We supply toys to a large retail chain that reopens our price every spring. For the coming season it wants a role-play grabber for ages 12 and up: a toy arm, held in one hand, whose trigger closes a toy hand on light objects and lets go when released. It works without batteries.

The look is agreed. It is a workshop-style arm in yellow with pipes, hoses and a panel, blue holds for the second hand, and a glossy red right hand with four jointed fingers and a thumb. The colour must not chip or rub off. A left-hand sister toy follows, and should reuse as much tooling as possible.

The maker is a plastics moulder with hand assembly benches. Its moulds only open and shut; it doesn't build moving side cores.

| Need | Target or limit |
|---|---|
| Yearly volume | 100,000 |
| Price ex works, unpacked | 5 US dollars at most |
| Size, hand open | 620 x 125 x 125 mm at most, to fit the shelf box |
| Mass | 250 g at most |
| Reach, back of handle to thumb's gripping face | 390 mm at least |
| Opening for the user's four fingers | 60 mm wide at least |
| Palm of the user's hand to the pulling fingers | 75 mm at most |
| Objects held | 100 g, round, 40 to 65 mm across, at a 40 N pull |
| Hard squeeze on the trigger | 100 N without damage |
| Pull on any fingertip (toy tension test) | 70 N, nothing comes loose |
| Push on the thumb's gripping face | 30 N |
| Life | 20,000 squeezes, indoors |

## Design

**What the squeeze has to do**

The user gives 40 N in normal play and 100 N in temper. The normal pull must close four fingers and still grip. The hard one must end on something solid. The 70 N fingertip pull sizes the finger joints. X runs forward along the arm, Y toward the thumb, and Z out of the back of the hand.

**From trigger to fingertip**

1. *The trigger slides and pulls directly.* A lever with a 2:1 gain would ease the pull, but the fingers need 24 mm of travel, so the trigger would need 48 mm. At the 75 mm hand limit, the 19.5 mm rear bar and the 16.5 mm from trigger back to finger seat leave only 39 mm. A direct trigger takes 24 mm, and its finger seats lie 64.5 mm from the rear face.

2. *A steel wire runs through the arm.* A moulded rod would need another long mould. A 1.5 mm wire sees 100 / 1.77 = 57 MPa at the hard squeeze. The return spring pushes on the slider in the palm, so the wire is always in tension, and two notched ribs guide it through the arm.

3. *Flat straps move the fingers both ways.* Cords only pull, so each finger would need its own return spring. A polypropylene strap of 5 x 0.55 mm can also push, and one spring then opens all four fingers. The spring has 28 active coils of 0.7 mm wire on a mean diameter of 8 mm: 79,000 x 0.7⁴ / (8 x 8³ x 28) = 0.165 N/mm. Fitted at 53 mm from 96 mm free, it gives 7 N at rest and 11 N at full stroke. I estimate that straightening the fingers takes 5.4 N, still to be tested.

4. *The thumb is fixed.* At full stroke (40 - 11) / 4 = 7 N reaches each strap. A moving thumb would cut that to under 6 N and add joints to pay for.

**Two ways to curl on one stroke**

5. *The index finger pinches; the other three make a fist.* All straps share one slider, yet the index finger turns through 141 degrees in all and the others through 200. Strap depth makes up the difference. The index strap runs on the finger's floor, 8.6 mm under the hinges, and the others on a shelf at 5.3 mm. Depth times angle gives 21 mm and 18.5 mm. A curled strap also cuts the corner at each joint, more so at the sharper ones, so I allow 24 mm for both and will trim it on first samples.

6. *The thumb falls forward at 39 degrees.* Its nose is then 72 mm below the undersides of the straight fingers, enough for a 65 mm ball. At 25 degrees that opening would be 46 mm. At 50 degrees the toy would be about 135 mm deep, over the box limit.

**Twelve hinges at a toy's price**

7. *One living hinge, used twelve times.* Pinned joints would mean twelve pins to press by hand. A polypropylene link has a web 8 mm wide, 0.38 mm thick and 1.5 mm long. Bent 78 degrees, its skin strains by about 0.38 x 1.36 / (2 x 1.5) = 17 %. Polypropylene takes that repeatedly; ABS would crack. At 70 N the web carries 70 / (8 x 0.38) = 23 MPa.

8. *Separate hollow segments.* In a one-piece finger, the cores for the middle segment could leave only sideways, and this maker has no side cores. Single segments are cored from their ends. They are polypropylene too, so that links and straps weld to them. The price is 20 hinge welds a toy.

9. *Stops in the right places.* The finger faces open as wedges and meet just past full curl. Two lugs on the palm stop the index knuckle, so that its tip lands on the thumb. The trigger's tongues stop at the ends of their tracks, so a hard squeeze of the closed hand goes into the handle: 50 / (1.4 x 2.6) = 14 MPa at each tongue.

**An arm that serves both hands**

10. *Two ABS half shells, split on the centre plane.* Every opening for trigger, grips, wire and spring lies on the split, so no side core is needed. Walls are 1.4 mm. Ribs carry them across the steps at handle, neck and barrel. Pipes, hoses and panel are moulded in.

11. *The hand is a separate unit.* The arm enters the cuff by 18 mm and two screws clamp it. Arm, trigger and wire are symmetrical left to right, and so is each finger segment; the fan of the fingers is set in the palm. The left-hand toy needs new moulds for hand back, palm, thumb, thumb pad and slider only. The other 17 of 22 carry over, which matters most in the price talks.

12. *The thumb is screwed on from inside.* A 30 N push on its pad acts 68 mm from the thumb's heel and gives about 2.05 N m. Over the 18 mm from the heel to the front screws, that is about 114 N, shared by two screws. A third stands behind them.

**Making**

- ABS, moulded in colour: arm shells, two grips from one mould, trigger, hand shells, thumb and its pad. Nothing is painted.
- Polypropylene, moulded: slider, twelve links, twelve segments. Links run to 1.2 million a year, so their mould wants several cavities. Webs are flexed while warm.
- Wire: bent, headed in two blows, zinc plated. The trigger is moulded over its hook.
- Spring: coiled with closed ends.
- Bought: strapping, and fifteen 2.6 x 8 thread-forming screws, one size throughout.
- There are no electrical parts or cables.

**Assembly and service**

1. Slip the spring over the wire's head and hook on the slider. Let the spring forward over the slider's nose, which shuts the wire in.
2. Lay spring, trigger and grips in the upper arm shell; close with the lower shell and eight screws.
3. Weld a strap in each fingertip, thread on links and segments from behind, and weld them one segment at a time.
4. Weld the thumb to its pad, and fix it to the palm with three screws.
5. Lay the arm's end, slider and fingers in the open palm. With the trigger forward and the fingers straight, weld each strap to the slider and trim it. This sets its length.
6. Close with the hand back and four screws. The same four open the hand again, but a broken finger is replaced whole, and its new strap must be welded to the slider.

**Check against the brief**

- Volume: to be tested in a pilot run.
- Price: not costed. Material, moulding, bought parts, 29 welds and bench time must be added up against the 5 dollars before release. The shared link, direct trigger, fixed thumb, bought strapping and reusable arm serve it.
- Open-and-shut moulds, fast colour, shared tooling: met. No piece needs a side core, the colour goes right through, and 17 of 22 moulds carry over.
- Look: shapes and colours are drawn as agreed. The gloss of red polypropylene beside red ABS isn't shown, and has to be matched on samples.
- Size: met, 568 x 106 x 108 mm of 620 x 125 x 125 mm.
- Mass: estimated at 215 g; to be weighed.
- Reach: met, 451 mm to the middle of the thumb's pad, where 390 mm is asked.
- Finger opening: met, for a least width of 60 mm. With the trigger at rest it is 69 mm from the finger seats to the front of a 15 mm finger, and still 61 mm at the front of a 19 mm finger. For this, the window's sloping corners start 15 mm in front of the seats. A window 8 mm shorter would narrow to 69 - 2 x 8 = 53 mm at the front of a 15 mm finger.
- Hand span: met, 64.5 mm against 75 mm at most.
- 100 g object: missed with bare plastic, and the weakest point. Webs, strap bending and friction may take 4 N a finger, leaving at most 3 x 8.6 / 39 = 0.7 N at the index tip. That is too little for a sure pinch; the curled fingers must cradle the object. Pinching its 1 N weight would take a friction coefficient of 1 / (2 x 0.7) = 0.7, more than bare plastic gives. The fingertips and the thumb's pad must therefore get soft, non-slip faces. Their material has to hold on polypropylene and on ABS. Their fit has to be worked out too: the closed index tip already meets the thumb, so raised faces would need a new stop at its knuckle, and the fingertips leave their moulds lengthwise, so a closed pocket underneath can't be moulded. The faces are to be tested with 100 g balls of 40 and 65 mm before release; they add to the price.
- 100 N squeeze: to be tested. The stops are sound on paper with the hand closed. With an object in it, the load stays in wire and straps. There is no equaliser, so one blocked finger can take most of it: up to 100 - 7 = 93 N, or 93 / (5 x 0.55) = 34 MPa in its strap. The strap's welds and the finger's webs have to be worked out for that load; if they don't hold, an overload spring must go between wire and slider.
- 70 N fingertip pull: to be tested; it depends on the welds, and on the pegs that hold the links at the knuckles.
- 30 N on the thumb: to be tested; the screw loads are modest.
- Life: to be tested on webs and straps.
- Open: nothing guards the webs from the side, so fingers yield to a light sideways push, and straight fingers may sag a little. The retail chain must be asked whether it will take that; if not, the segments need cheeks that overlap at the joints.
- Not yet in the model: the soft, non-slip faces. It still has bare plastic on the fingertips and the thumb's pad.

design.py (build123d, millimetres) builds the pieces and their assembly, and ends with product, the parts list, where each made piece names the folder of its shop programs. Its other words: bodies: what moves as one, the first standing still; joins: how the copies of a body hold; joints: a tree, each at 0 in the pose drawn; holds_by: the pair that keeps a setting, or hand, or load; lifted: off the floor for this move; stops: copies that meet at the end of a range; couples: gears, screws, belts and cables; followers: pushed along until they touch; springs: their two ends; cables: drawn only; order: each copy with the way it comes from, and how far; show: about six seconds of the product at work; stands: false if it is held, hung or bolted down; flexes: a piece that bends as the hinge; yearly: how many are made in a year; spec: the ratings, loads, sizes and flows of such a product; aside: pushed off its place meanwhile; tools: tool points with their payload. Part 1 of 2:

FILE: design.py
"""Trigger-pulled toy grabber hand, red (right-hand) version.

The trigger pulls a wire, the wire pulls a slider in the palm against a spring, and the slider pulls four flat straps.
Each strap runs under the three hinge links of one finger and is welded in its tip.
The index finger closes on the tip of the fixed thumb, and the other three curl into the palm.

The shells share one frame: X from the handle to the fingertips, Y toward the thumb, Z out of the back of the hand.
They part at z = 0; "side" is UP for the half toward the back of the hand and DOWN for the half toward the palm.
"""

import math
from bisect import bisect
from functools import cache
from itertools import accumulate

from build123d import *


LENGTH = 568
AXIS_HEIGHT = 85.1  # the arm's axis over the lowest point of the thumb
UP, DOWN = 1, -1
STROKE = 24

# Mouldings
WALL = 1.4
DRAFT, RIB_DRAFT, SHUT_OFF = 1.5, 0.6, 3.5
RIB = 1.1  # at its edge
PLAY, NIP = 0.2, 0.04  # a clamping rib stands proud by the nip
LIP_INSET, LIP_HEIGHT, LIP_PLAY = 0.7, 0.6, 0.1  # half lap along every seam
REACH = 26  # ribs, bosses and holes are drawn this far from the parting, and end at the wall

# Thread-forming screws 2.6 x 8, driven from the palm side (the thumb's from inside the palm)
SCREW_D, SCREW_LENGTH, SCREW_HEAD_D, SCREW_HEAD_HEIGHT = 2.6, 8, 4.9, 2.1
PILOT_D, PILOT_LEAD, CLEARANCE_D, BOSS_D, WELL_D, WELL_BOSS_D = 2.2, 0.3, 3, 5.2, 5.6, 7.8
ARM_SCREWS = [(x, s * y) for x, y in ((1.5, 35), (100, 10), (229, 14), (305, 8)) for s in (1, -1)]
WRIST_SCREWS, CUP_FLOOR = [(329, 10), (329, -10)], 1.2  # they clamp the floors of two cups in the arm between the hand's bosses
KNUCKLE_SCREWS = [(433, -29), (434, 17)]
THUMB_Y, THUMB_SPIGOT, THUMB_BOSS = 35.5, 3, 10  # the thumb's three bosses reach this far into sockets of the palm, and are this long
THUMB_SCREWS = [(391, THUMB_Y), (403, THUMB_Y - 4.5), (403, THUMB_Y + 4.5)]

# Handle
HANDLE_REAR = -8  # the rear face lies behind the frame's origin
HANDLE_HALF, HANDLE_HEIGHT, HANDLE_EDGE = 45, 10, 1.8
HANDLE_SHOULDER, HANDLE_NOSE = 77, 107.5  # the bars turn in by 45 degrees at the shoulder
WINDOW_REAR, WINDOW_SHOULDER, WINDOW_NOSE, WINDOW_HALF = 11.5, 71.5, 93.5, 34.5  # the shoulder clears a 15 mm finger on the trigger
SHOULDER_R, CORNER_R = 10, 3

# Arm: x, half width, height over the parting
NECK = [(92.5, 17.5, 12.6), (102.3, 19.3, 13.1), (103.3, 19.9, 13.7), (118, 21.8, 14.5), (121, 28, 17.4), (123, 29.7, 18.5), (131.5, 29.7, 18.5)]
FOREARM = [(207, 29.7, 18.5), (217, 29.7, 18.5), (223.5, 23, 14), (338, 19.5, 11.7)]
BAY_REAR, BAY_FRONT, ARM_END = NECK[-1][0], FOREARM[0][0], FOREARM[-1][0]  # the side grips lie in the bays
PLATE_REAR, PLATE_FRONT, PLATE_HALF, PLATE_HEIGHT, PLATE_EDGE = 130, 208.5, 13.3, 20, 0.6  # the flat between the grips
TUNNEL_HEIGHT = 16  # joins neck, flat and forearm inside
NICK_LENGTH, NICK_DEPTH, NICK_WIDE, NICK_NARROW = 3.7, 0.6, (14.3, 27), (17.5, 24.7)  # trapezoid recess at each end of a grip
# Moulded pipes and hoses: x, y, height over the skin. The lower shell repeats them and the panel
PIPE_D, PIPE = 2.6, [(104.5, 5.2, 1.4), (117, 5.2, 1.6), (122, 5.2, 1.4), (130.7, 5.2, 1)]
SLEEVE_D, SLEEVES = 3.4, [[(104, 5.2, 1.8), (116.5, 5.2, 2)], [(127.5, 5.2, 1.5), (130.5, 5.2, 1.5)]]
HOSE_D, HOSE = 3.2, [(209, 6.1, 1.3), (215.5, 6.6, 1.1), (225.5, 7.3, 2.1), (235.5, 7.9, 1.6), (248.5, 8.7, 1.6), (267.5, 10.2, 1.6), (282.5, 11.9, 1.6),
                     (297, 13.9, 1.6), (308.5, 14.8, 1.6), (319, 15, 1.6)]
FERRULE_D, FERRULES = 4.4, [[(208, 6.1, 1.7), (211, 6.1, 1.7)], [(318, 15, 2), (319.8, 15, 2)]]
PANEL_REAR, PANEL_FRONT, PANEL_HALF, PANEL_RISE, PANEL_RIM, PANEL_SINK = 247, 295, (11, 10), 1, 1, 0.4
BUTTON_X, BUTTON_D, BUTTON_RING = 281.5, 6.4, 0.9
WIRE_GUIDES, GUIDE_HALF, WIRE_WAY = (168, 254), 4, 2.5  # notched cross ribs
NECK_RIB_X, NECK_RIB_EDGE = (104, 140), 6  # ribs under the pipes carry a knock across the neck's step
HANDLE_RIB_X, HANDLE_RIB_Y, HANDLE_RIB_EDGE = (86, 104), 18.4, 1  # the neck's side walls run on as ribs to the window's wall
BARREL_RIB_X, BARREL_RIB_EDGE = (207.5, 228), 3  # the flat's side walls run on as ribs to the next bosses
SEAT_HALF, SEAT_RIB = 6, 6  # the cross rib that the spring bears on, and the rib behind it

# Side grips
GRIP_HALF, GRIP_HEIGHT, GRIP_WALL = 32.3, 20.5, 1
GRIP_CHAMFERS = (2.6, 1.4)  # rear, front
GRIP_FLUTES, FLUTE_R, FLUTE_DEPTH = (17.7, 20.6, 26.3, 30.3), 4, 0.25  # y of each lengthwise flute
TAB_LENGTH, TAB_WIDTH, TAB_THICK = 4.5, 8, 2.4  # trapped between the arm shells

# Trigger
TRIGGER_REAR, TRIGGER_FRONT, TRIGGER_CORNER, TRIGGER_HEIGHT, TRIGGER_EDGE = 40, 65, 2.1, 6.5, 1
SCALLOP_X, SCALLOP_R, SCALLOP_PITCH, SCALLOP_ROUND = 66.5, 10, 15, 3
TONGUE_REAR, TONGUE_FRONT, TONGUE_REACH, TONGUE_THICK = 41.5, 60, 39.5, 2.6  # runs in the rails
ANCHOR_RIB = 3.4  # holds the wire

# Pull wire, spring and slider
WIRE_D = 1.5
WIRE_REAR, WIRE_BEND, WIRE_HOOK, WIRE_HEAD_D, WIRE_HEAD = 47, 3, 6, 3.4, 1  # a hook in the trigger, a head in the slider
SPRING_WIRE, SPRING_D, SPRING_COILS, SPRING_FREE, SPRING_FITTED = 0.7, 8.7, 28, 96, 53  # 7 N at rest, 11 N at full stroke
SPRING_REAR = ARM_END - 7  # in a pocket of the arm's end
SLIDER_REAR = SPRING_REAR + SPRING_FITTED
YOKE_REAR, BAR_REAR, BAR_FRONT, BAR_Y, BAR_THICK = 408, 419, 428, (-44.2, 31.5), 2  # the slider spreads into a bar for the straps
STEM_HALF, CHEEK, CHEEK_TOP, KEEL, KEEL_HALF, KEEL_LEAD, WING = 4.8, 1.4, 2.8, -9, 9.4, 0.6, 11
FLANGE_THICK, FLANGE_HALF, FLANGE_TOP = 3.2, 3.2, 4.7
NOSE_LENGTH, NOSE_HALF = 5, 2.2  # the slider's slotted nose stands in the spring, which so shuts the wire in
FENCE = 1  # on both sides of each strap's end
WIRE_FRONT = SLIDER_REAR + FLANGE_THICK + WIRE_HEAD
TRACK_REAR, TRACK_FRONT = ARM_END + 0.3, SLIDER_REAR - STROKE - 1  # ribs round the spring
BRACES, BRACE_LENGTH, BRACE_TOP = 6, 8, -8.2  # behind each of the slider's guides
RUNNER_Y = (-40, -18, 27.5)  # ribs that the bar runs on, and that back it while the straps are welded
THUMB_RIB_X, THUMB_RIB_HALF, THUMB_RIB_TOP, THUMB_RIB_Y = (368, 418), 3.5, -6, 20  # ribs tie the thumb's sockets to the palm's walls

# Cuff and wrist: x, half width, height over the parting
CUFF = [(320, 24.9, 16), (320.3, 25.4, 16.5), (321.2, 25.7, 16.8), (337, 25.7, 16.8), (338.6, 25.1, 16.3), (340.8, 21.8, 14.1),
        (342.5, 20.8, 13.4), (344.2, 21.6, 13.9), (348, 25.8, 14.9), (352, 27, 15.2)]
CRADLE_X, CLAMP_RIB_Y = 335.5, (-16, 0, 16)  # a rib round the arm's end, and the ribs that squeeze it
WRIST_FACET = [(344, 16, 11), (366, 78, 30.5)]  # cone that cuts the crescent behind the back of the hand

# Hand: x, y from, y to, height and fullness of the back, depth and fullness of the palm
HAND = [(345, -19, 19, 16.6, 2.1, 11.8, 2.1),
        (348, -26, 26.3, 17.8, 2.2, 14.5, 2.2),
        (351.5, -31.3, 32, 18.9, 2.2, 16.4, 2.3),
        (355.5, -35.6, 37, 19.8, 2.3, 17.5, 2.5),
        (360, -39, 41, 20.7, 2.4, 18, 2.7),
        (365, -41.3, 44.3, 21.5, 2.4, 18.3, 3),
        (375, -44, 48.8, 22.5, 2.5, 18.4, 3.4),
        (385, -45.5, 50.7, 22.8, 2.5, 18.4, 3.6),
        (395, -46.5, 51.2, 22.2, 2.6, 18.4, 3.6),
        (403, -47.3, 50.7, 21, 2.6, 18.2, 3.6),
        (406, -47.6, 49.2, 20.4, 2.7, 17.8, 3.6),
        (410, -48.1, 45.3, 19.5, 2.9, 17, 3.6),
        (414, -48.6, 41.8, 18.6, 3.1, 16.1, 3.6),
        (419, -49.3, 40.5, 17.4, 3.2, 14.9, 3.6),
        (425, -50.1, 40.1, 16, 3.3, 13.7, 3.6),
        (435, -51.5, 40.8, 13.7, 3.5, 12.2, 3.6),
        (442, -52.3, 41.5, 12.1, 3.7, 11.3, 3.6),
        (450, -53, 42, 10.4, 3.9, 10.4, 3.6)]
HAND_FRONT = [(439.3, -58), (440.4, -52), (441.7, -43), (442.9, -36), (444.4, -30), (445.8, -19), (446.2, -7), (446.7, 5), (446.4, 17),
              (445.5, 29), (444.3, 39), (442.8, 47)]
HAND_EDGE = 2.2
KNUCKLE_REAR, KNUCKLE_RISE = 424, 0.45  # low ridges that run out from here to the fingers
FACET_R, FACET_FOOT, FACET_SLOPE = 24, 2, 28  # a hollow facet in the front edge, over each finger
PALM_FLAT, PALM_RAKE = 16, 45  # the rake lets the fingers close
MOUND_X, MOUND = 397.5, (13, 11.5)  # the oval flat that the thumb stands on

# Thumb: x, y from, y to, heights over and under its seam, fullness. Inner side and depth
THUMB_ROOT = [(394, 23, 47.5, 20, 14, 2.4), (403, 23, 49.5, 26, 15, 2.4), (409, 24, 50.5, 24, 15, 2.4), (417, 26, 51.4, 18.5, 14.5, 2.4), (427, 27, 51.4, 15, 14, 2.4)]
THUMB_TIP = [(437, 24.5, 50.3, 14.3, 13.5, 2.4), (440, 23.7, 49.7, 14.1, 13.3, 2.4), (443, 23, 48.9, 13.8, 13, 2.4)]
THUMB_HEEL, THUMB_NOSE, THUMB_CREASE = 384, 459, 11  # the two segments overlap in domes of this length
THUMB_SLOPE, THUMB_DROP = 39, 19  # it falls forward to reach round objects 65 across
THUMB_NOSE_Y, THUMB_SEAT = 33, THUMB_SPIGOT - PALM_FLAT
CHISEL = 0.45  # the energy director on the thumb's lip, drawn as moulded: it melts away in the weld

# Fingers: knuckle x and y, fan angle, width, lengths of the base, middle and tip segments
FINGERS = {"Index": (447.5, 29.2, 5.5, 19.3, (33, 31, 39)), "Middle": (448.9, 5.6, 1, 20.8, (38, 33, 40)),
           "Ring": (447.8, -18.7, -1.5, 20.3, (35, 31, 36)), "Little": (444.5, -41.4, -3, 19.3, (31, 25, 27))}
JOINTS = ("knuckle", "middle joint", "end joint")
PINCH, FIST = (21, 60, 60), (78, 78, 44)  # degrees of curl: of the index finger, and of the other three
HINGE_Z = 3  # the plane of the hinge webs; a segment's z is counted from it
CROWN, WAIST, BELLY, FINGER_FULLNESS = 3.7, -1.8, -10.8, 3
FINGER_WALL, FINGER_DRAFT, FINGER_EDGE, TIP_DOME, TIP_DRAFT = 1.3, 0.6, 0.4, 15, 1
GAP, FACE_BLEND = 3.8, 3  # between two segments; under the webs it opens to a wedge
CRESCENT_X, CRESCENT_R, CRESCENT_SLOPE = -1.7, 7.2, 20
# The segments are separate mouldings, welded on the links. The index finger's strap runs on the floor, and the others on a shelf
# nearer the hinges, where the same stroke curls them further
FLOOR, FLOOR_R, SHELF, SHELF_THICK, RAIL_Y, RAIL_THICK = -8.9, 5, -5.6, 1.2, 5.4, 1
FLARE_R = 3  # rounds every edge that a strap bends over
STOP_WIDTH, STOP_PITCH, FIN_LIFT, FIN_R = 1.2, 3.2, 2, 1.2  # two ribs take a link's thrust; a fin between them keeps a pushed strap down
TABLE_WIDTH = 6  # in a tip the shelf is narrow and stands on a rib, so that the long core stays in one piece
CURLS = {name: PINCH if name == "Index" else FIST for name in FINGERS}
BEDS = {name: FLOOR if name == "Index" else SHELF for name in FINGERS}

# Hinge links
LINK_NECK, LINK_WIDTH = 8, 14
LINK_HALF, LINK_THICK, WEB, WEB_HALF, WEB_R = 10.5, 1.2, 0.38, 0.75, 0.6
RIDGE_X, RIDGE, RIDGE_HALF = 9.3, 0.3, 6.4  # the energy director across each end, drawn as moulded: it melts away in the weld
INNER_RIDGE_X, INNER_RIDGE_HALF = 6.3, 3.8  # a second one, which lies between the hand back's clamps at a knuckle
PEG_X, PEG_Y, PEG_D = 7.5, 4.7, 2  # a knuckle's link lies on two pegged seats of the palm, and the hand back clamps it there
SEAT_X, SEAT_THICK, LUG_X, LUG_BOTTOM = (-12, -3.2), 2.2, -2.2, -12  # under the index finger the seats run on as lugs that stop its knuckle
LINK_STOP = LINK_HALF + 0.05
LINK_BOTTOM = -0.25  # the flat underside of link and web
LINK_TOP = LINK_BOTTOM + LINK_THICK
RAIL_TOP = LINK_BOTTOM - RIDGE - PLAY / 2  # a link goes in lower by its ridges

# Straps: embossed PP strapping, welded at both ends over a lap
STRAP_WIDTH, STRAP_THICK, STRAP_LAP = 5, 0.55, 5
STRAP_WAY = STRAP_WIDTH + 1.5
STRAP_Y = {"Index": 26.5, "Middle": 5, "Ring": -18, "Little": -40}  # on the slider, in line with the fingers
SLIDER_TOP = HINGE_Z + SHELF
SLIDER_BOTTOM = SLIDER_TOP - BAR_THICK

ON_FLOOR = (Align.CENTER, Align.CENTER, Align.MIN)


def tan(degrees):
    return math.tan(math.radians(degrees))


# Sections and lofts

def bow(y0, y1, z0, z1, n, spans=12):
    """Points (y, z) at even steps on half a superellipse from y1 over z1 to y0. n: 2 is an ellipse, 4 nearly square."""
    turns = [k * math.pi / 400 for k in range(401)]
    fine = [Vector((y0 + y1) / 2 + (y1 - y0) / 2 * math.copysign(abs(math.cos(t)) ** (2 / n), math.cos(t)), z0 + (z1 - z0) * round(math.sin(t), 9) ** (2 / n)) for t in turns]
    run = [0, *accumulate((b - a).length for a, b in zip(fine, fine[1:]))]
    spots = [(bisect(run, s := run[-1] * k / spans) - 1, s) for k in range(1, spans)]
    points = [fine[0], *(fine[i] + (fine[i + 1] - fine[i]) * ((s - run[i]) / (run[i + 1] - run[i])) for i, s in spots), fine[-1]]
    return [(p.X, p.Y) for p in points]


def curve(points, start, end):
    step = (Vector(points[1]) - Vector(points[0])).length
    return Edge.make_spline([Vector(p) for p in points], [Vector(t).normalized() * step for t in (start, end)], parameters=list(range(len(points))), scale=False)


def arch(x, y0, y1, height, n=2, side=UP, lean=0.0, base=0.0, ridges=0.0, spans=12):
    """Section of a half shell at x. It has draft, and two short legs that run on past the parting; lean tips it along X."""
    middle, slope, pitch = (y0 + y1) / 2, min(tan(DRAFT), (y1 - y0) / height / 8), (FINGERS["Index"][1] - FINGERS["Little"][1]) / 3
    spot = lambda y, z: (x + lean * z, y, base + side * z)
    ridge = lambda y, z: ridges * (z / height) ** 4 * math.cos(2 * math.pi * (y - FINGERS["Index"][1]) / pitch)
    points = [spot(y - (y - middle) * slope * (z + 0.3) / (y1 - middle), z + ridge(y, z)) for y, z in bow(y0, y1, -0.3, height, n, spans)]
    top = curve(points, (lean, -slope, side), (-lean, -slope, -side))
    legs = [points[-1], spot(y0 - 2 * slope, -2.3), spot(y1 + 2 * slope, -2.3), points[0]]
    return Face(Wire([top, *(Edge.make_line(a, b) for a, b in zip(legs, legs[1:]))]))


def oval(x, half, top, bottom):
    """Closed section of a finger at x, widest at the waist."""
    halves = [[(x, way * y, z) for y, z in bow(-half, half, WAIST, z1, FINGER_FULLNESS)] for way, z1 in ((1, top), (-1, bottom))]
    return Face(Wire([curve(halves[0], (0, 0, 1), (0, 0, -1)), curve(halves[1], (0, 0, -1), (0, 0, 1))]))


def even(rows, count):
    """Rows at even steps, on curves that pass through the given ones and never overshoot them."""
    steps = [math.hypot(b[0] - a[0], max(abs(v - u) for u, v in zip(a[1:], b[1:]))) for a, b in zip(rows, rows[1:])]
    rates = [[(v - u) / h for u, v in zip(a, b)] for a, b, h in zip(rows, rows[1:], steps)]
    slopes = [rates[0], *([2 * p * q / (p + q) if p * q > 0 else 0 for p, q in zip(a, b)] for a, b in zip(rates, rates[1:])), rates[-1]]
    out = []
    for i in range(count):
        s, k = i * sum(steps) / (count - 1), 0
        while k < len(steps) - 1 and s > steps[k]:
            s, k = s - steps[k], k + 1
        t, h = s / steps[k], steps[k]
        out.append([(1 + 2 * t) * (1 - t) ** 2 * a + t * (1 - t) ** 2 * h * p + t * t * (3 - 2 * t) * b + t * t * (t - 1) * h * q
                    for a, b, p, q in zip(rows[k], rows[k + 1], slopes[k], slopes[k + 1])])
    return out


def inset(rows, wall, ways):
    """Rows moved in by wall, square to the skin. ways: for each size after x, the sign that leads inward (0 leaves it)."""
    out = []
    for k, row in enumerate(rows):
        a, b = rows[max(k - 1, 0)], rows[min(k + 1, len(rows) - 1)]
        out.append((row[0], *(v + way * wall * math.hypot(1, (q - p) / (b[0] - a[0])) for v, p, q, way in zip(row[1:], a[1:], b[1:], ways))))
    return out


def dome(row, depth, apex):
    """Rows that close a loft over depth, from row toward the sizes of apex."""
    return [(row[0] + depth * math.sqrt(1 - f * f), *(a + (v - a) * f for v, a in zip(row[1:], apex))) for f in (0.98, 0.93, 0.85, 0.75, 0.6, 0.45, 0.3, 0.15, 0.06)]


def level(rows, x):
    """The sizes at x, on straight lines between the rows."""
    k = min(max(bisect([r[0] for r in rows], x), 1), len(rows) - 1)
    a, b = rows[k - 1], rows[k]
    return [u + (v - u) * (x - a[0]) / (b[0] - a[0]) for u, v in zip(a[1:], b[1:])]


def skinned(sections, ruled=False):
    with BuildPart() as body:
        loft(sections, ruled=ruled)
    return body.part


def block(x0, x1, y0, y1, z0, z1, draft=0.0):
    """A box that has these sizes at z0, and narrows toward z1 by draft (widens, if that is negative)."""
    with BuildPart() as body:
        with BuildSketch(Plane.XY.offset(z0)):
            with Locations(((x0 + x1) / 2, (y0 + y1) / 2)):
                Rectangle(abs(x1 - x0), abs(y1 - y0))
        extrude(amount=z1 - z0, taper=draft)
    return body.part


def post(x, y, d, z0, z1, draft=0.0):
    """A round post, d across at z0, that narrows toward z1 by draft (widens, if that is negative)."""
    with BuildPart() as body:
        with Locations(Plane((x, y, z0), z_dir=(0, 0, z1 - z0))):
            if draft:
                Cone(d / 2, d / 2 - abs(z1 - z0) * tan(draft), abs(z1 - z0), align=ON_FLOOR)
            else:
                Cylinder(d / 2, abs(z1 - z0), align=ON_FLOOR)
    return body.part


def rib(x0, x1, y, z, side):
    """A lengthwise rib from its edge at z to the wall of that side."""
    return block(x0, x1, y - RIB / 2, y + RIB / 2, z, side * REACH, -RIB_DRAFT)


def cross_rib(x, half, side):
    """A crosswise rib. In the upper half it clears the lower half's lip."""
    return block(x - RIB / 2, x + RIB / 2, -half, half, (LIP_HEIGHT + 2 * PLAY) * (side == UP), side * REACH, -RIB_DRAFT)


def half_of(solid, parting, side):
    with BuildPart() as half:
        add(solid)
        split(bisect_by=parting, keep=Keep.TOP if side == UP else Keep.BOTTOM)
    return half.part


def rim(body, wall, parting):
    """The outline of a pair of shells on their parting, moved in by wall."""
    inside = half_of(body(UP, wall), parting, UP)
    return max((f for f in inside.faces() if f.is_planar and f.normal_at().dot(parting.z_dir) < -0.999), key=lambda f: f.area)


def seam(body, side, parting=Plane.XY):
    """All that lies within the half lap of a pair of shells: the lip that stands out of the lower, or the rebate for it in the upper."""
    outline = rim(body, LIP_INSET - LIP_PLAY * (side == UP), parting)
    with BuildPart() as lap:
        extrude(outline, amount=LIP_HEIGHT + LIP_PLAY * (side == UP), dir=(0, 0, 1))
    return lap.part


def pilot(x, y, mouth, side):
    """The hole that a screw forms its thread in, with a lead-in."""
    return [post(x, y, PILOT_D, mouth, mouth + side * REACH, RIB_DRAFT), post(x, y, PILOT_D + 2 * PILOT_LEAD, mouth, mouth + side * 2 * PILOT_LEAD, 45)]


def screw_bosses(places, side, top=0.0):
    """Bosses with pilot holes in the upper half; in the lower, the walls of the wells that the screws sit in."""
    with BuildPart() as bosses:
        add([post(x, y, BOSS_D if side == UP else WELL_BOSS_D, top, side * REACH, -RIB_DRAFT) for x, y in places])
        if side == UP:
            add([tool for x, y in places for tool in pilot(x, y, top, UP)], mode=Mode.SUBTRACT)
    return bosses.part


def screw_wells(places, top=0.0, d=WELL_D, floor=WALL):
    with BuildPart() as wells:
        add([post(x, y, d, top - floor, -REACH, -RIB_DRAFT) for x, y in places])
        add([post(x, y, CLEARANCE_D, top, top - floor) for x, y in places])
    return wells.part


# Arm

def barrel(rows, wall, side):
    """A stepped length of the arm, with draft on its end faces."""
    ends = [1, *[0] * (len(rows) - 2), -1]
    return skinned([arch(x + end * wall, -half, half, height, 2, side, end * tan(RIB_DRAFT))
                    for (x, half, height), end in zip(inset(rows, wall, (-1, -1)), ends)], ruled=True)


def handle_outline(rear, shoulder, nose, half, rear_r, shoulder_r):
    tip = half - (nose - shoulder)
    with BuildSketch() as outline:
        Polygon((rear, -half), (shoulder, -half), (nose, -tip), (nose, tip), (shoulder, half), (rear, half), align=None)
        fillet(outline.vertices().group_by(Axis.X)[1], shoulder_r)
        fillet(outline.vertices().group_by(Axis.X)[0], rear_r)
    return outline.sketch


def crown_edges(body, side):
    return body.edges().group_by(Axis.Z)[-1 if side == UP else 0]


@cache
def arm_body(side, wall=0.0):
    """Half of handle, neck, barrel and forearm as one solid; with wall, the room inside it, which runs on past the parting."""
    past, corner = 2 * bool(wall), wall * tan(22.5)
    start, edge = Plane.XY.offset(-side * past), wall - past * tan(DRAFT)
    with BuildPart() as body:
        with BuildSketch(start):
            add(handle_outline(HANDLE_REAR + edge, HANDLE_SHOULDER - corner, HANDLE_NOSE - wall, HANDLE_HALF - edge, HANDLE_EDGE + 0.6 - wall, SHOULDER_R - wall))
        extrude(amount=side * (HANDLE_HEIGHT - wall + past), taper=DRAFT)
        with BuildSketch(start):
            add(handle_outline(WINDOW_REAR - edge, WINDOW_SHOULDER + corner, WINDOW_NOSE + wall, WINDOW_HALF + edge, CORNER_R + wall, CORNER_R + wall))
        extrude(amount=side * REACH, taper=-DRAFT, mode=Mode.SUBTRACT)
        if not wall:
            fillet(crown_edges(body, side), HANDLE_EDGE)
        with BuildPart() as plate:
            add(block(PLATE_REAR + 1.5 * wall, PLATE_FRONT - wall, wall - PLATE_HALF, PLATE_HALF - wall, -side * past, side * (PLATE_HEIGHT - wall), RIB_DRAFT))
            if wall:
                add(block(PLATE_REAR - 3, PLATE_FRONT + 3, wall - PLATE_HALF, PLATE_HALF - wall, -side * past, side * (TUNNEL_HEIGHT - wall), RIB_DRAFT))
            else:
                fillet(crown_edges(plate, side), PLATE_EDGE)
        for rows in (NECK, FOREARM):
            add(half_of(barrel(rows, wall, side), start, side))
    return body.part


def bead(path, y_sign, rows, d, side, smooth=False):
    """A half-sunk pipe on the length of the arm that rows describe."""
    tops = [(x, y_sign * y, height * math.sqrt(1 - (y / half) ** 2) + rise) for x, y, rise in path for half, height in [level(rows, x)]]
    sections = [arch(x, y - d / 2, y + d / 2, d / 2, 2, side, base=side * (top - d / 2), spans=6) for x, y, top in (even(tops, 20) if smooth else tops)]
    return skinned(sections, ruled=not smooth)


def panel_outline(edge):
    rear, front = (half - edge for half in PANEL_HALF)
    with BuildSketch() as outline:
        Polygon((PANEL_REAR + edge, -rear), (PANEL_FRONT - edge, -front), (PANEL_FRONT - edge, front), (PANEL_REAR + edge, rear), align=None)
    return outline.sketch


def panel(side):
    """The raised panel on the forearm, with its rim and its ring."""
    with BuildPart() as raised:
        with BuildSketch(Plane.XY.offset(side * (FOREARM[-1][2] - 3))):
            add(panel_outline(0))
        extrude(amount=side * REACH)
        add(barrel(FOREARM[2:], -PANEL_RISE, side), mode=Mode.INTERSECT)
        with BuildPart(mode=Mode.SUBTRACT):
            with BuildSketch(Plane.XY.offset(side * (FOREARM[-1][2] - 3))):
                add(panel_outline(PANEL_RIM))
                with Locations((BUTTON_X, 0)):
                    Circle(BUTTON_D / 2, mode=Mode.SUBTRACT)
                    Circle(BUTTON_D / 2 - BUTTON_RING)
            extrude(amount=side * REACH)
            add(barrel(FOREARM[2:], PANEL_SINK - PANEL_RISE, side), mode=Mode.SUBTRACT)
    return raised.part


def panel_room(side):
    """The panel is cored from inside, so that the wall stays even."""
    with BuildPart() as room:
        with BuildSketch(Plane.XY.offset(side * (FOREARM[-1][2] - 4))):
            add(panel_outline(PANEL_RIM))
        extrude(amount=side * REACH)
        add(barrel(FOREARM[2:], WALL + PANEL_SINK - PANEL_RISE, side), mode=Mode.INTERSECT)
    return room.part


def nicks(side):
    """The shallow trapezoids in the barrel at the ends of the grips."""
    with BuildPart() as recesses:
        with BuildSketch(Plane.XY.offset(side * 3)):
            for x, way in ((BAY_REAR, -1), (BAY_FRONT, 1)):
                for s in (1, -1):
                    corners = [(x - way, NICK_WIDE[0]), (x, NICK_WIDE[0]), (x + way * NICK_LENGTH, NICK_NARROW[0]), (x + way * NICK_LENGTH, NICK_NARROW[1]), (x, NICK_WIDE[1]), (x - way, NICK_WIDE[1])]
                    Polygon(*[(u, s * v) for u, v in corners][::s * way], align=None)
        extrude(amount=side * REACH)
        add(barrel([(NECK[-2][0], *NECK[-1][1:]), FOREARM[1]], NICK_DEPTH, side), mode=Mode.SUBTRACT)
    return recesses.part


def arm_notches():
    """Openings along the arm's seam: the trigger's tracks, the seats of the grips' tabs, and the ways of wire and spring."""
    track, tab, way = TONGUE_THICK / 2 + PLAY, TAB_THICK / 2 + PLAY, WIRE_WAY / 2
    with BuildPart() as notches:
        for s in (1, -1):
            add(block(TONGUE_REAR - STROKE, TONGUE_FRONT, s * (WINDOW_HALF - 1), s * TONGUE_REACH, -track, track))
            for x, inward in ((BAY_REAR, -1), (BAY_FRONT, 1)):
                add(block(x - inward * 0.5, x + inward * TAB_LENGTH, s * (PLATE_HALF + PLAY / 2), s * (PLATE_HALF + TAB_WIDTH + 2 * PLAY), -tab, tab))
        add(block(NECK[0][0] - 1, ARM_END - WALL, -way, way, -way, way))
        with BuildSketch():
            Polygon((ARM_END - WALL - 1, 0), (ARM_END + 1, 0), (ARM_END + PLAY, SPRING_D / 2 + PLAY), (ARM_END - WALL - 1, SPRING_D / 2 + PLAY), align=None)
        revolve(axis=Axis.X)
    return notches.part


def wrist_holes(side):
    """The hand back's bosses pass through the upper shell. The palm's enter two cups of the lower."""
    if side == DOWN:
        return [screw_wells(WRIST_SCREWS, d=WELL_BOSS_D + 2 * PLAY, floor=CUP_FLOOR)]
    return [post(x, y, BOSS_D + 2 * PLAY, 2, REACH, -RIB_DRAFT) for x, y in WRIST_SCREWS]


@cache
def arm_shell(side):
    seat = SPRING_REAR - RIB / 2 - SPRING_D / 2 * tan(RIB_DRAFT)
    with BuildPart() as shell:
        add(arm_body(side))
        add(nicks(side), mode=Mode.SUBTRACT)
        add(panel(side))
        for s in (1, -1):
            add(bead(PIPE, s, NECK, PIPE_D, side))
            add([bead(sleeve, s, NECK, SLEEVE_D, side) for sleeve in SLEEVES])
            add(bead(HOSE, s, FOREARM, HOSE_D, side, smooth=True))
            add([bead(ferrule, s, FOREARM, FERRULE_D, side) for ferrule in FERRULES])
        if side == DOWN:
            add(seam(arm_body, side))
        with BuildPart(mode=Mode.SUBTRACT):
            add([arm_body(side, WALL), panel_room(side)])
            if side == UP:
                add(seam(arm_body, side))
            else:
                add([post(x, y, WELL_BOSS_D + 2 * PLAY + 2 * RIB, 0, -REACH, -RIB_DRAFT) for x, y in WRIST_SCREWS], mode=Mode.SUBTRACT)
            add(screw_bosses(ARM_SCREWS, side), mode=Mode.SUBTRACT)
            add([cross_rib(x, GUIDE_HALF, side) for x in WIRE_GUIDES], mode=Mode.SUBTRACT)
            add([rib(*NECK_RIB_X, s * PIPE[0][1], side * NECK_RIB_EDGE, side) for s in (1, -1)], mode=Mode.SUBTRACT)
            add([rib(*HANDLE_RIB_X, s * HANDLE_RIB_Y, side * HANDLE_RIB_EDGE, side) for s in (1, -1)], mode=Mode.SUBTRACT)
            add([rib(*BARREL_RIB_X, s * (PLATE_HALF - WALL / 2), side * BARREL_RIB_EDGE, side) for s in (1, -1)], mode=Mode.SUBTRACT)
            add([cross_rib(seat, SEAT_HALF, side), rib(seat - SEAT_RIB, seat, 0, side * (WIRE_WAY / 2 + PLAY), side)], mode=Mode.SUBTRACT)
        add([arm_notches(), *wrist_holes(side)], mode=Mode.SUBTRACT)
        if side == DOWN:
            add(screw_wells(ARM_SCREWS), mode=Mode.SUBTRACT)
    return shell.part


def make_upper_arm_shell():
    return arm_shell(UP)


def make_lower_arm_shell():
    return arm_shell(DOWN)


def grip_body(wall=0.0):
    """The side grip as one solid; with wall, the room inside it."""
    rear, front, edge = BAY_REAR + PLAY, BAY_FRONT - PLAY, PLATE_HALF + PLAY
    stations = [(rear - 1, GRIP_CHAMFERS[0] + 1), (rear + GRIP_CHAMFERS[0], 0), (front - GRIP_CHAMFERS[1], 0), (front + 1, GRIP_CHAMFERS[1] + 1)]
    with BuildPart() as body:
        for x, less in stations:
            with BuildSketch(Plane.YZ.offset(x)):
                Ellipse(GRIP_HALF - less - wall, GRIP_HEIGHT - less * GRIP_HEIGHT / GRIP_HALF - wall, rotation=180)
        loft(ruled=True)
        with BuildSketch(Plane.XZ.offset(bool(wall) - edge)):
            with Locations(((rear + front) / 2, 0)):
                Rectangle(front - rear - 2 * wall, 2 * REACH)
        extrude(amount=-REACH, taper=1, mode=Mode.INTERSECT)
    return body.part


def make_side_grip():
    edge = PLATE_HALF + PLAY
    with BuildPart() as grip:
        add(grip_body())
        with BuildSketch(Plane.YZ.offset(BAY_REAR)):
            for y in GRIP_FLUTES:
                z = GRIP_HEIGHT * math.sqrt(1 - (y / GRIP_HALF) ** 2)
                centre = Vector(y, z) + Vector(y / GRIP_HALF ** 2, z / GRIP_HEIGHT ** 2).normalized() * (FLUTE_R - FLUTE_DEPTH)
                with Locations((centre.X, centre.Y), (centre.X, -centre.Y)):
                    Circle(FLUTE_R)
        extrude(amount=BAY_FRONT - BAY_REAR, mode=Mode.SUBTRACT)
        for x, outward in ((BAY_REAR, -1), (BAY_FRONT, 1)):
            with BuildSketch(Plane.XZ.offset(-edge)):
                with Locations((x + outward * (TAB_LENGTH - 1.4) / 2, 0)):
                    Rectangle(TAB_LENGTH + 0.6, TAB_THICK)
            extrude(amount=-TAB_WIDTH, taper=1)
        add(grip_body(GRIP_WALL), mode=Mode.SUBTRACT)
    return grip.part


# Trigger, wire, slider and spring

def trigger_outline(wall):
    half = WINDOW_HALF - PLAY - wall
    corner = TRIGGER_FRONT - TRIGGER_CORNER - wall * tan(22.5)
    front = TRIGGER_FRONT - wall
    with BuildSketch() as outline:
        Polygon((TRIGGER_REAR + wall, -half), (corner, -half), (front, front - corner - half), (front, half - front + corner), (corner, half), (TRIGGER_REAR + wall, half), align=None)
    return outline.sketch


def scallop():
    """The hollow for one finger, rounded at both edges."""
    high, low = TRIGGER_HEIGHT - SCALLOP_ROUND - 0.4, TRIGGER_EDGE + 0.4 - TRIGGER_HEIGHT
    with BuildPart() as tool:
        with BuildSketch(Plane.XZ):
            with BuildLine():
                waist = Polyline((SCALLOP_R - low * tan(DRAFT), low), (SCALLOP_R, 0), (SCALLOP_R + high * tan(DRAFT), high))
                top = TangentArc(waist @ 1, (SCALLOP_R + SCALLOP_ROUND, TRIGGER_HEIGHT + 0.1), tangent=waist % 1)
                bottom = TangentArc(waist @ 0, (SCALLOP_R + TRIGGER_EDGE, -TRIGGER_HEIGHT - 0.1), tangent=-(waist % 0))
                Polyline(top @ 1, (0, TRIGGER_HEIGHT + 0.1), (0, -TRIGGER_HEIGHT - 0.1), bottom @ 1)
            make_face()
        revolve(axis=Axis.Z)
    return tool.part


def trigger_room():
    with BuildPart() as room:
        with BuildSketch(Plane.XY.offset(-TRIGGER_HEIGHT - 1)):
            add(trigger_outline(WALL))
        extrude(amount=2 * TRIGGER_HEIGHT + 1 - WALL, taper=RIB_DRAFT)
        add([post(SCALLOP_X, k * SCALLOP_PITCH, 2 * (SCALLOP_R + WALL + 0.5), -TRIGGER_HEIGHT - 1, TRIGGER_HEIGHT, -RIB_DRAFT) for k in (-1.5, -0.5, 0.5, 1.5)], mode=Mode.SUBTRACT)
        for y, thick in ((0, ANCHOR_RIB), (SCALLOP_PITCH, RIB), (-SCALLOP_PITCH, RIB)):
            add(block(TRIGGER_REAR, TRIGGER_FRONT, y - thick / 2, y + thick / 2, -TRIGGER_HEIGHT - 1, TRIGGER_HEIGHT, -RIB_DRAFT), mode=Mode.SUBTRACT)
    return room.part


def trigger_bar():
    """The trigger in the shells' frame, cored from below."""
    with BuildPart() as trigger:
        for side in (UP, DOWN):
            with BuildSketch():
                add(trigger_outline(0))
            extrude(amount=side * TRIGGER_HEIGHT, taper=DRAFT)
        fillet(crown_edges(trigger, UP), TRIGGER_EDGE)
        fillet(crown_edges(trigger, DOWN), TRIGGER_EDGE / 2)
        with Locations((SCALLOP_X, 0, 0)), GridLocations(0, SCALLOP_PITCH, 1, 4):
            add(scallop(), mode=Mode.SUBTRACT)
        for s in (1, -1):
            add(block(TONGUE_REAR, TONGUE_FRONT, s * (WINDOW_HALF - 1), s * (TONGUE_REACH - PLAY), -TONGUE_THICK / 2, TONGUE_THICK / 2))
        add(trigger_room(), mode=Mode.SUBTRACT)
    return trigger.part


def make_trigger():
    """Moulded over the wire's rear hook, which is the origin of both."""
    with BuildPart() as trigger:
        with Locations((-WIRE_REAR, 0, 0)):
            add(trigger_bar())
        add(make_pull_wire(), mode=Mode.SUBTRACT)
    return trigger.part


def make_pull_wire():
    length = WIRE_FRONT - WIRE_REAR
    with BuildPart() as wire:
        with BuildLine(Plane.XZ) as path:
            FilletPolyline((0, -WIRE_HOOK), (0, 0), (length, 0), radius=WIRE_BEND)
        with BuildSketch(Plane.XY.offset(-WIRE_HOOK)):
            Circle(WIRE_D / 2)
        sweep(path=path.line)
        with BuildSketch(Plane.YZ.offset(length)):
            Circle(WIRE_HEAD_D / 2)
        extrude(amount=-WIRE_HEAD)
    return wire.part


def make_slider():
    """A yoke for the four straps, on a keel that runs between the palm's guides. The spring bears behind its flange, the wire's head in front."""
    slot, seat = WIRE_D / 2 + PLAY / 2, SLIDER_REAR + FLANGE_THICK - SLIDER_TOP * tan(RIB_DRAFT)
    with BuildPart() as slider:
        add(block(SLIDER_REAR, BAR_FRONT, -KEEL_HALF, KEEL_HALF, SLIDER_BOTTOM, KEEL, RIB_DRAFT))
        chamfer(crown_edges(slider, DOWN), KEEL_LEAD)
        add(block(SLIDER_REAR + CHEEK, BAR_FRONT - CHEEK, CHEEK - KEEL_HALF, KEEL_HALF - CHEEK, SLIDER_BOTTOM, KEEL, -RIB_DRAFT), mode=Mode.SUBTRACT)
        with BuildSketch(Plane.XY.offset(SLIDER_TOP)) as plan:
            Polygon((SLIDER_REAR, -WING), (YOKE_REAR, -WING), (BAR_REAR, BAR_Y[0]), (BAR_FRONT, BAR_Y[0]), (BAR_FRONT, BAR_Y[1]), (BAR_REAR, BAR_Y[1]),
                    (YOKE_REAR, WING), (SLIDER_REAR, WING), align=None)
            fillet([v for v in plan.vertices() if v.X > SLIDER_REAR + 1], CORNER_R)
        extrude(amount=-BAR_THICK)
        with BuildSketch(Plane.XY.offset(SLIDER_TOP)):
            with Locations([((BAR_REAR + BAR_FRONT) / 2, y) for y in STRAP_Y.values()]), GridLocations(0, STRAP_WIDTH + 2 * PLAY + FENCE, 1, 2):
                Rectangle(STRAP_LAP + 1, FENCE)
        extrude(amount=FENCE, taper=DRAFT)
        add(block(SLIDER_REAR, YOKE_REAR, -STEM_HALF, STEM_HALF, SLIDER_TOP, CHEEK_TOP, RIB_DRAFT))
        add(block(SLIDER_REAR + 0.1, SLIDER_REAR + FLANGE_THICK - 0.1, -FLANGE_HALF, FLANGE_HALF, CHEEK_TOP, FLANGE_TOP, RIB_DRAFT))
        with BuildSketch(Plane.XY.offset(SLIDER_TOP)) as nose:
            with Locations((SLIDER_REAR, 0)):
                Rectangle(2 * NOSE_LENGTH, 2 * NOSE_HALF)
            chamfer(nose.vertices().group_by(Axis.X)[0], KEEL_LEAD)
        extrude(amount=-2 * SLIDER_TOP, taper=RIB_DRAFT)
        add(block(seat, YOKE_REAR + 1, CHEEK - STEM_HALF, STEM_HALF - CHEEK, SLIDER_TOP, CHEEK_TOP, -RIB_DRAFT), mode=Mode.SUBTRACT)
        add(block(SLIDER_REAR - NOSE_LENGTH - 1, WIRE_FRONT - WIRE_HEAD / 2, -slot, slot, -slot, FLANGE_TOP + 1, -DRAFT), mode=Mode.SUBTRACT)
        add(block(SLIDER_REAR - 1, WIRE_FRONT - WIRE_HEAD / 2, -slot, slot, FLANGE_TOP - 1.5, FLANGE_TOP + 1, -30), mode=Mode.SUBTRACT)
    return slider.part


def make_return_spring():
    with BuildPart() as spring:
        Cylinder(SPRING_D / 2, SPRING_FITTED, align=ON_FLOOR)
        Hole(SPRING_D / 2 - SPRING_WIRE)
    return spring.part


# Hand

def knuckle(name):
    """The frame of a finger: its origin on the knuckle's axis, X along the finger."""
    x, y, fan = FINGERS[name][:3]
    return Pos(x, y, HINGE_Z) * Rot(0, 0, fan)


def behind_front(side, wall):
    """All that lies behind the hand's front face."""
    rake = tan(2 * DRAFT if side == UP else PALM_RAKE)
    back = wall * math.hypot(1, rake) - 3 * rake
    with BuildPart() as space:
        with BuildSketch(Plane.XY.offset(-3 * side)):
            with BuildLine():
                front = Spline([(x - back, y) for x, y in HAND_FRONT])
                Polyline(front @ 1, (HAND[-4][0], 60), (CUFF[0][0], 60), (CUFF[0][0], HAND_FRONT[0][1]), front @ 0)
            make_face()
        extrude(amount=1.5 * REACH, dir=(-rake, 0, side))
    return space.part


@cache
def hand_body(side, wall=0.0):
    """Half of cuff and hand as one solid; with wall, the room inside it, which runs on past the parting."""
    start = Plane.XY.offset(-side * 2 * (wall == WALL))
    rows = even(inset([(*r[:3], *(r[3:5] if side == UP else r[5:7])) for r in HAND], wall, (1, -1, -1, 0)), 28)
    ridges = lambda x: KNUCKLE_RISE * max(x - KNUCKLE_REAR, 0) ** 2 / (HAND[-2][0] - KNUCKLE_REAR) ** 2 * (side == UP)
    cuff = [(CUFF[0][0] + wall, *(v - wall for v in CUFF[2][1:])), *inset(CUFF, wall, (-1, -1))[3:]] if wall else CUFF
    cuff = even(cuff, 30)
    with BuildPart() as body:
        loft([arch(*row, side, ridges=ridges(row[0]), spans=24) for row in rows])
        add(behind_front(side, wall), mode=Mode.INTERSECT)
        split(bisect_by=start, keep=Keep.TOP if side == UP else Keep.BOTTOM)
        if wall < WALL:
            front = max(body.faces(), key=lambda f: f.center().X)
            fillet(max(front.edges(), key=lambda e: side * (e @ 0.5).Z), HAND_EDGE - wall)
        if side == UP:
            with BuildPart(mode=Mode.SUBTRACT):
                add(block(HAND[0][0] - 1, HAND[4][0], -REACH - 10, REACH + 10, 1, REACH))
                add(barrel(WRIST_FACET, wall, side), mode=Mode.SUBTRACT)
            radius = FACET_R - FACET_FOOT * tan(FACET_SLOPE) + wall * math.hypot(1, tan(FACET_SLOPE))
            add([knuckle(name) * post(FACET_R - GAP / 2, 0, 2 * radius, 0, REACH, -FACET_SLOPE) for name in FINGERS], mode=Mode.SUBTRACT)
        else:
            split(bisect_by=Plane.XY.offset(wall - PALM_FLAT))
            for z in (wall - PALM_FLAT, -PALM_FLAT / 2):
                with BuildSketch(Plane.XY.offset(z)):
                    with Locations((MOUND_X, THUMB_Y)):
                        Ellipse(*(half + (z + PALM_FLAT) * tan(SHUT_OFF) - wall for half in MOUND), rotation=180)
            loft()
        add(half_of(skinned([arch(x, -half, half, height, 2, side, tan(1) * max(CUFF[3][0] - x, 0) / (CUFF[3][0] - CUFF[0][0])) for x, half, height in cuff]), start, side))
    return body.part


def arm_seat(x0, x1, side, play=PLAY):
    """The room for the arm in the cuff's wall and ribs."""
    ends = ((x0, tan(SHUT_OFF)), (x1, 0))
    return skinned([arch(x, -half - play, half + play, height + play, 2, side, lean) for x, lean in ends for half, height in [level(FOREARM, x)]], ruled=True)


def flare_x(bed, curl):
    """Where the rounding of a segment's mouth runs out into the strap's bed."""
    return face_x(bed - FLARE_R * (1 - math.sqrt(0.5)), curl) + FLARE_R * math.sqrt(0.5)


def flare(mouth, way, bed, curl):
    """Rounds the edge that the strap bends over."""
    run = flare_x(bed, curl)
    x, z = mouth + way * run, bed + (run + 2) * tan(RIB_DRAFT)
    with BuildPart() as tool:
        with BuildSketch(Plane.XZ):
            with Locations((x - way * FLARE_R, z + 1 - FLARE_R / 2)):
                Rectangle(2 * FLARE_R, FLARE_R)
            with Locations((x, z - FLARE_R)):
                Circle(FLARE_R, mode=Mode.SUBTRACT)
        extrude(amount=STRAP_WAY / 2, both=True)
    return tool.part


def hand_notches(side):
    """The arm's opening in the cuff; and in the front wall, windows for the knuckle links above and for the straps below."""
    if side == UP:
        windows = [block(-6, 0, -LINK_WIDTH / 2 - PLAY, LINK_WIDTH / 2 + PLAY, LINK_TOP + PLAY, -HINGE_Z - 1, -SHUT_OFF)]
    else:
        windows = [block(-flare_x(SHELF, FIST[0]) - 2, 0, -STRAP_WAY / 2, STRAP_WAY / 2, SHELF, LINK_BOTTOM, -DRAFT), flare(0, -1, SHELF, FIST[0])]
    return [arm_seat(CUFF[0][0] - 1, CUFF[0][0] + WALL + 1, side), *(knuckle(name) * window for name in FINGERS for window in windows)]


def cradle(side):
    """A rib round the arm's end, and three lengthwise ribs that the wrist screws draw tight on the arm."""
    with BuildPart() as ribs:
        add([rib(CUFF[0][0], CRADLE_X, y, side * 2, side) for y in CLAMP_RIB_Y])
        add(arm_seat(CUFF[0][0] - 1, ARM_END, side, -NIP), mode=Mode.SUBTRACT)
        add(cross_rib(CRADLE_X, REACH + 2, side))
        add(arm_seat(CRADLE_X - 2, ARM_END, side), mode=Mode.SUBTRACT)
    return ribs.part


def make_hand_back():
    clamps = [rib(RIDGE + PLAY - RIDGE_X, 0, s * PEG_Y, LINK_TOP - NIP, UP) for s in (1, -1)]
    with BuildPart() as shell:
        add(hand_body(UP))
        with BuildPart(mode=Mode.SUBTRACT):
            add([hand_body(UP, WALL), seam(hand_body, UP)])
            add([screw_bosses(WRIST_SCREWS + KNUCKLE_SCREWS, UP), cradle(UP)], mode=Mode.SUBTRACT)
            add(hand_notches(UP))
            # ribs that hold down spring and slider, and those that clamp the knuckle links
            add([rib(TRACK_REAR, YOKE_REAR, s * (STEM_HALF - CHEEK / 2), CHEEK_TOP + PLAY, UP) for s in (1, -1)], mode=Mode.SUBTRACT)
            add([knuckle(name) * clamp for name in FINGERS for clamp in clamps], mode=Mode.SUBTRACT)
    return shell.part


def thumb_sockets():
    """The thumb's bosses enter these from outside."""
    return [post(x, y, BOSS_D + PLAY, THUMB_SEAT, -PALM_FLAT - 1, -DRAFT) for x, y in THUMB_SCREWS]

def thumb_wells():
    """The thumb's screws sit in these, and are driven from inside the palm."""
    return [hole for x, y in THUMB_SCREWS for hole in (post(x, y, WELL_D, THUMB_SEAT + WALL, 0, -RIB_DRAFT), post(x, y, CLEARANCE_D, THUMB_SEAT, THUMB_SEAT + WALL))]


def palm_wells():
    """The wrist screws sit deeper, by the floors of the arm's cups."""
    return [screw_wells(WRIST_SCREWS, -CUP_FLOOR), screw_wells(KNUCKLE_SCREWS)]


def link_seat(y, bottom):
    """A rib for a knuckle's link to lie on, with a peg for it and a heel behind it."""
    with BuildPart() as seat:
        add(block(*SEAT_X, y - SEAT_THICK / 2, y + SEAT_THICK / 2, LINK_BOTTOM, bottom, -RIB_DRAFT))
        add(block(SEAT_X[0], -LINK_STOP, y - SEAT_THICK / 2, y + SEAT_THICK / 2, LINK_BOTTOM, LINK_TOP, RIB_DRAFT))
        add(post(-PEG_X, y, PEG_D, LINK_BOTTOM, LINK_TOP - PLAY / 2, 2 * SHUT_OFF))
    return seat.part


def lug(y):
    """Stops the index finger's knuckle, so that its tip lands on the thumb."""
    with BuildPart() as stop:
        add(block(SEAT_X[0] - 1, LUG_X, y - SEAT_THICK / 2, y + SEAT_THICK / 2, -HINGE_Z, LUG_BOTTOM, RIB_DRAFT))
        fillet(crown_edges(stop, DOWN), 2 * FINGER_EDGE)
    return stop.part


def make_palm():
    trough, guide, sill = SPRING_D / 2 + PLAY, KEEL_HALF + PLAY + RIB / 2, flare_x(SHELF, FIST[0])
    braces = [TRACK_FRONT + 1 + k * (BAR_FRONT - TRACK_FRONT - 2) / (BRACES - 1) for k in range(BRACES)]
    seats = lambda bottom: [knuckle(name) * link_seat(s * PEG_Y, bottom) for name in FINGERS for s in (1, -1)]
    with BuildPart() as shell:
        add(hand_body(DOWN))
        add([knuckle("Index") * lug(s * PEG_Y) for s in (1, -1)])
        add(seam(hand_body, DOWN))
        with BuildPart(mode=Mode.SUBTRACT):
            add(hand_body(DOWN, WALL))
            add([screw_bosses(WRIST_SCREWS, DOWN, -CUP_FLOOR), screw_bosses(KNUCKLE_SCREWS, DOWN), cradle(DOWN)], mode=Mode.SUBTRACT)
            # a trough for the spring, and braced guides and runners for the slider
            add([rib(TRACK_REAR, TRACK_FRONT, y, z, DOWN) for y, z in ((0, -trough), (trough + RIB / 2, 0), (-trough - RIB / 2, 0))], mode=Mode.SUBTRACT)
            add([rib(TRACK_FRONT, BAR_FRONT, s * guide, SLIDER_BOTTOM - PLAY, DOWN) for s in (1, -1)], mode=Mode.SUBTRACT)
            add([block(x - RIB / 2, x + RIB / 2, s * guide, s * (guide + BRACE_LENGTH), BRACE_TOP, -REACH, -RIB_DRAFT) for x in braces for s in (1, -1)], mode=Mode.SUBTRACT)
            add([rib(BAR_REAR - STROKE, BAR_FRONT, y, SLIDER_BOTTOM - PLAY, DOWN) for y in RUNNER_Y], mode=Mode.SUBTRACT)
            # the thumb's sockets and their ribs
            add([post(x, y, WELL_BOSS_D, THUMB_RIB_TOP, -REACH, -RIB_DRAFT) for x, y in THUMB_SCREWS], mode=Mode.SUBTRACT)
            add([rib(*THUMB_RIB_X, THUMB_Y + s * THUMB_RIB_HALF, THUMB_RIB_TOP, DOWN) for s in (1, -1)], mode=Mode.SUBTRACT)
            add([block(x - RIB / 2, x + RIB / 2, THUMB_RIB_Y, 2 * THUMB_Y, THUMB_RIB_TOP, -REACH, -RIB_DRAFT) for x, _ in THUMB_SCREWS[:2]], mode=Mode.SUBTRACT)
            # at each knuckle, two seats and the sill between them
            add(seats(-REACH), mode=Mode.SUBTRACT)
            add([knuckle(name) * block(-sill - 0.5, 0, -PEG_Y, PEG_Y, SHELF, -REACH, -RIB_DRAFT) for name in FINGERS], mode=Mode.SUBTRACT)
        add(seats(-HINGE_Z))
        add([*hand_notches(DOWN), *palm_wells(), *thumb_sockets(), *thumb_wells()], mode=Mode.SUBTRACT)
    return shell.part


# Thumb

THUMB_SEAM = Plane((THUMB_HEEL, 0, -THUMB_DROP), x_dir=(1, 0, -tan(THUMB_SLOPE)), z_dir=(tan(THUMB_SLOPE), 0, 1))


def thumb_seam_z(x):
    return -THUMB_DROP - (x - THUMB_HEEL) * tan(THUMB_SLOPE)


@cache
def thumb_body(side, wall=0.0):
    """Half of the thumb: two rounded segments that meet in a crease. The upper half is flat where it lies on the palm."""
    def segment(rows, rear, front, nose_y):
        rows = inset([(x, y0, y1, (over if side == UP else under) + side * thumb_seam_z(x), n) for x, y0, y1, over, under, n in rows], wall, (1, -1, -1, 0))
        rows = [(x, y0, y1, z - side * thumb_seam_z(x), n) for x, y0, y1, z, n in rows]
        apex = lambda row, y: (y, y, 0, row[4])
        middle = lambda row: (row[1] + row[2]) / 2
        rows = [*dome(rows[0], wall - rear, apex(rows[0], middle(rows[0])))[::-1], *rows, *dome(rows[-1], front - wall, apex(rows[-1], nose_y or middle(rows[-1])))]
        return skinned([arch(*row, side, base=thumb_seam_z(row[0])) for row in even(rows, 26)])

    with BuildPart() as body:
        add(segment(THUMB_ROOT, THUMB_ROOT[0][0] - THUMB_HEEL, THUMB_CREASE, None))
        add(segment(THUMB_TIP, THUMB_CREASE, THUMB_NOSE - THUMB_TIP[-1][0], THUMB_NOSE_Y))
        split(bisect_by=THUMB_SEAM.offset(-side * 1.4 * bool(wall)), keep=Keep.TOP if side == UP else Keep.BOTTOM)
        if side == UP:
            split(bisect_by=Plane.XY.offset(-PALM_FLAT - wall), keep=Keep.BOTTOM)
    return body.part


def make_thumb():
    """Its lip ends in a chisel edge, which meets the pad first and is welded ultrasonically."""
    chisel = skinned([Pos(0, 0, LIP_HEIGHT + rise) * rim(thumb_body, LIP_INSET + rise, THUMB_SEAM) for rise in (0, CHISEL)], ruled=True)
    with BuildPart() as shell:
        add(thumb_body(DOWN))
        add([seam(thumb_body, DOWN, THUMB_SEAM), chisel])
        add(thumb_body(DOWN, WALL), mode=Mode.SUBTRACT)
    return shell.part


def thumb_pilots():
    return [tool for x, y in THUMB_SCREWS for tool in (post(x, y, PILOT_D, THUMB_SEAT, THUMB_SEAT - SCREW_LENGTH, RIB_DRAFT), pilot(x, y, THUMB_SEAT, DOWN)[1])]


def make_thumb_pad():
    """Welded to the thumb along the seam. Its three bosses are tied to its walls by two cross ribs."""
    bottom = THUMB_SEAT - THUMB_BOSS
    with BuildPart() as shell:
        add(thumb_body(UP))
        with BuildPart(mode=Mode.SUBTRACT):
            add(thumb_body(UP, WALL))
            add(seam(thumb_body, UP, THUMB_SEAM))
            add([post(x, y, BOSS_D, bottom, 0, -RIB_DRAFT) for x, y in THUMB_SCREWS], mode=Mode.SUBTRACT)
            add([block(x - WALL / 2, x + WALL / 2, 0, 2 * THUMB_Y, bottom, 0, -RIB_DRAFT) for x, _ in THUMB_SCREWS[:2]], mode=Mode.SUBTRACT)
        add([post(x, y, BOSS_D, THUMB_SEAT, -PALM_FLAT, -DRAFT) for x, y in THUMB_SCREWS])
        chamfer([e for e in shell.edges().filter_by(GeomType.CIRCLE) if abs(e.arc_center.Z - THUMB_SEAT) < 0.01], PILOT_LEAD)
        add(thumb_pilots(), mode=Mode.SUBTRACT)
    return shell.part


# Fingers. A segment's origin is on the axis at its rear; the next axis is at x = length.

def face_x(z, curl):
    """How far a segment's end face stands from the axis at height z. The faces of a joint meet just past its full curl."""
    return GAP / 2 + min(z, 0) / BELLY * (-BELLY * tan(curl / 2 + 1) - GAP / 2)


def joint_gap(mouth, way, curl, more=0.0):
    """All that lies beyond a segment's end face."""
    corners = [(face_x(z, curl) + more, z) for z in (2 * REACH, 0, -2 * REACH)] + [(-REACH, -2 * REACH), (-REACH, 2 * REACH)]
    with BuildPart() as gap:
        with BuildSketch(Plane.XZ) as profile:
            Polygon(*[(mouth + way * x, z) for x, z in corners][::-way], align=None)
            if curl > PINCH[0]:  # the index finger's knuckle has a nearly square face
                fillet([v for v in profile.vertices() if abs(v.Y) < 0.01], FACE_BLEND)
        extrude(amount=2 * REACH, both=True)
    return gap.part


def bore_section(x, width, less):
    """The strap's tunnel, and over it a slot. A link slides in on its two rails, and the weld lifts it flat under the crown."""
    side, slot, rail, lead = width / 2 - FINGER_WALL - less, LINK_WIDTH / 2 + PLAY - less, RAIL_Y - less, LINK_HALF * tan(RIB_DRAFT)
    top, seat, under = LINK_TOP + lead - less, RAIL_TOP - lead + less, RAIL_TOP - lead - RAIL_THICK - less
    half = [(side, FLOOR + less), (side, under), (rail, under), (rail, seat), (slot, seat), (slot, top)]
    with BuildSketch(Plane.YZ.offset(x)) as section:
        Polygon(*half, *[(-y, z) for y, z in half[::-1]], align=None)
        fillet(section.vertices().group_by(Axis.Y)[0], FLOOR_R - less)
    return section.sketch


def blade(x0, x1, y, thick, z0, z1):
    """What a slit in a core leaves: a rib that has these sizes at x0, and grows toward x1."""
    with BuildPart() as body:
        with BuildSketch(Plane.YZ.offset(x0)):
            with Locations((y, (z0 + z1) / 2)):
                Rectangle(thick, z1 - z0)
        extrude(amount=x1 - x0, taper=-RIB_DRAFT)
    return body.part


def bore(width, mouth, end, bed, tip):
    """The room that one core leaves, from a segment's mouth to x = end, less the link's stops, the fin and the shelf."""
    way = math.copysign(1, end - mouth)
    with BuildPart() as room:
        loft([bore_section(mouth, width, 0), bore_section(end, width, abs(end - mouth) * tan(RIB_DRAFT))], ruled=True)
        add([blade(mouth + way * LINK_STOP, end, s * STOP_PITCH, STOP_WIDTH, LINK_BOTTOM, CROWN) for s in (1, -1)], mode=Mode.SUBTRACT)
        if bed == SHELF:
            add(blade(mouth, end, 0, TABLE_WIDTH if tip else width, SHELF - SHELF_THICK, SHELF), mode=Mode.SUBTRACT)
            if tip:
                add(blade(mouth, end, 0, STOP_WIDTH, BELLY, SHELF - SHELF_THICK), mode=Mode.SUBTRACT)
        if not tip:
            with BuildPart(mode=Mode.SUBTRACT) as keeper:
                add(blade(mouth + way * (LINK_STOP + 0.5), end, 0, STOP_WIDTH, bed + FIN_LIFT, CROWN))
                fillet(min(keeper.edges().filter_by(Axis.Y), key=lambda e: way * e.center().X + e.center().Z), FIN_R)
    return room.part


def crescent(mouth, way):
    return post(mouth + way * CRESCENT_X, 0, 2 * CRESCENT_R, LINK_TOP, CROWN + 0.5, -CRESCENT_SLOPE)


def finger_rows(width, stations, wall=0.0, draft=FINGER_DRAFT):
    return [(x, width / 2 - less, CROWN - less, BELLY + less) for x in stations for less in [wall + x * tan(draft)]]


def tip_body(width, length, wall=0.0):
    rows = finger_rows(width, (-1, (length - TIP_DOME) / 2, length - TIP_DOME), wall, TIP_DRAFT)
    return skinned([oval(*row) for row in even([*rows, *dome(rows[-1], TIP_DOME - 1.4 * wall, (0, WAIST, WAIST))], 22)])
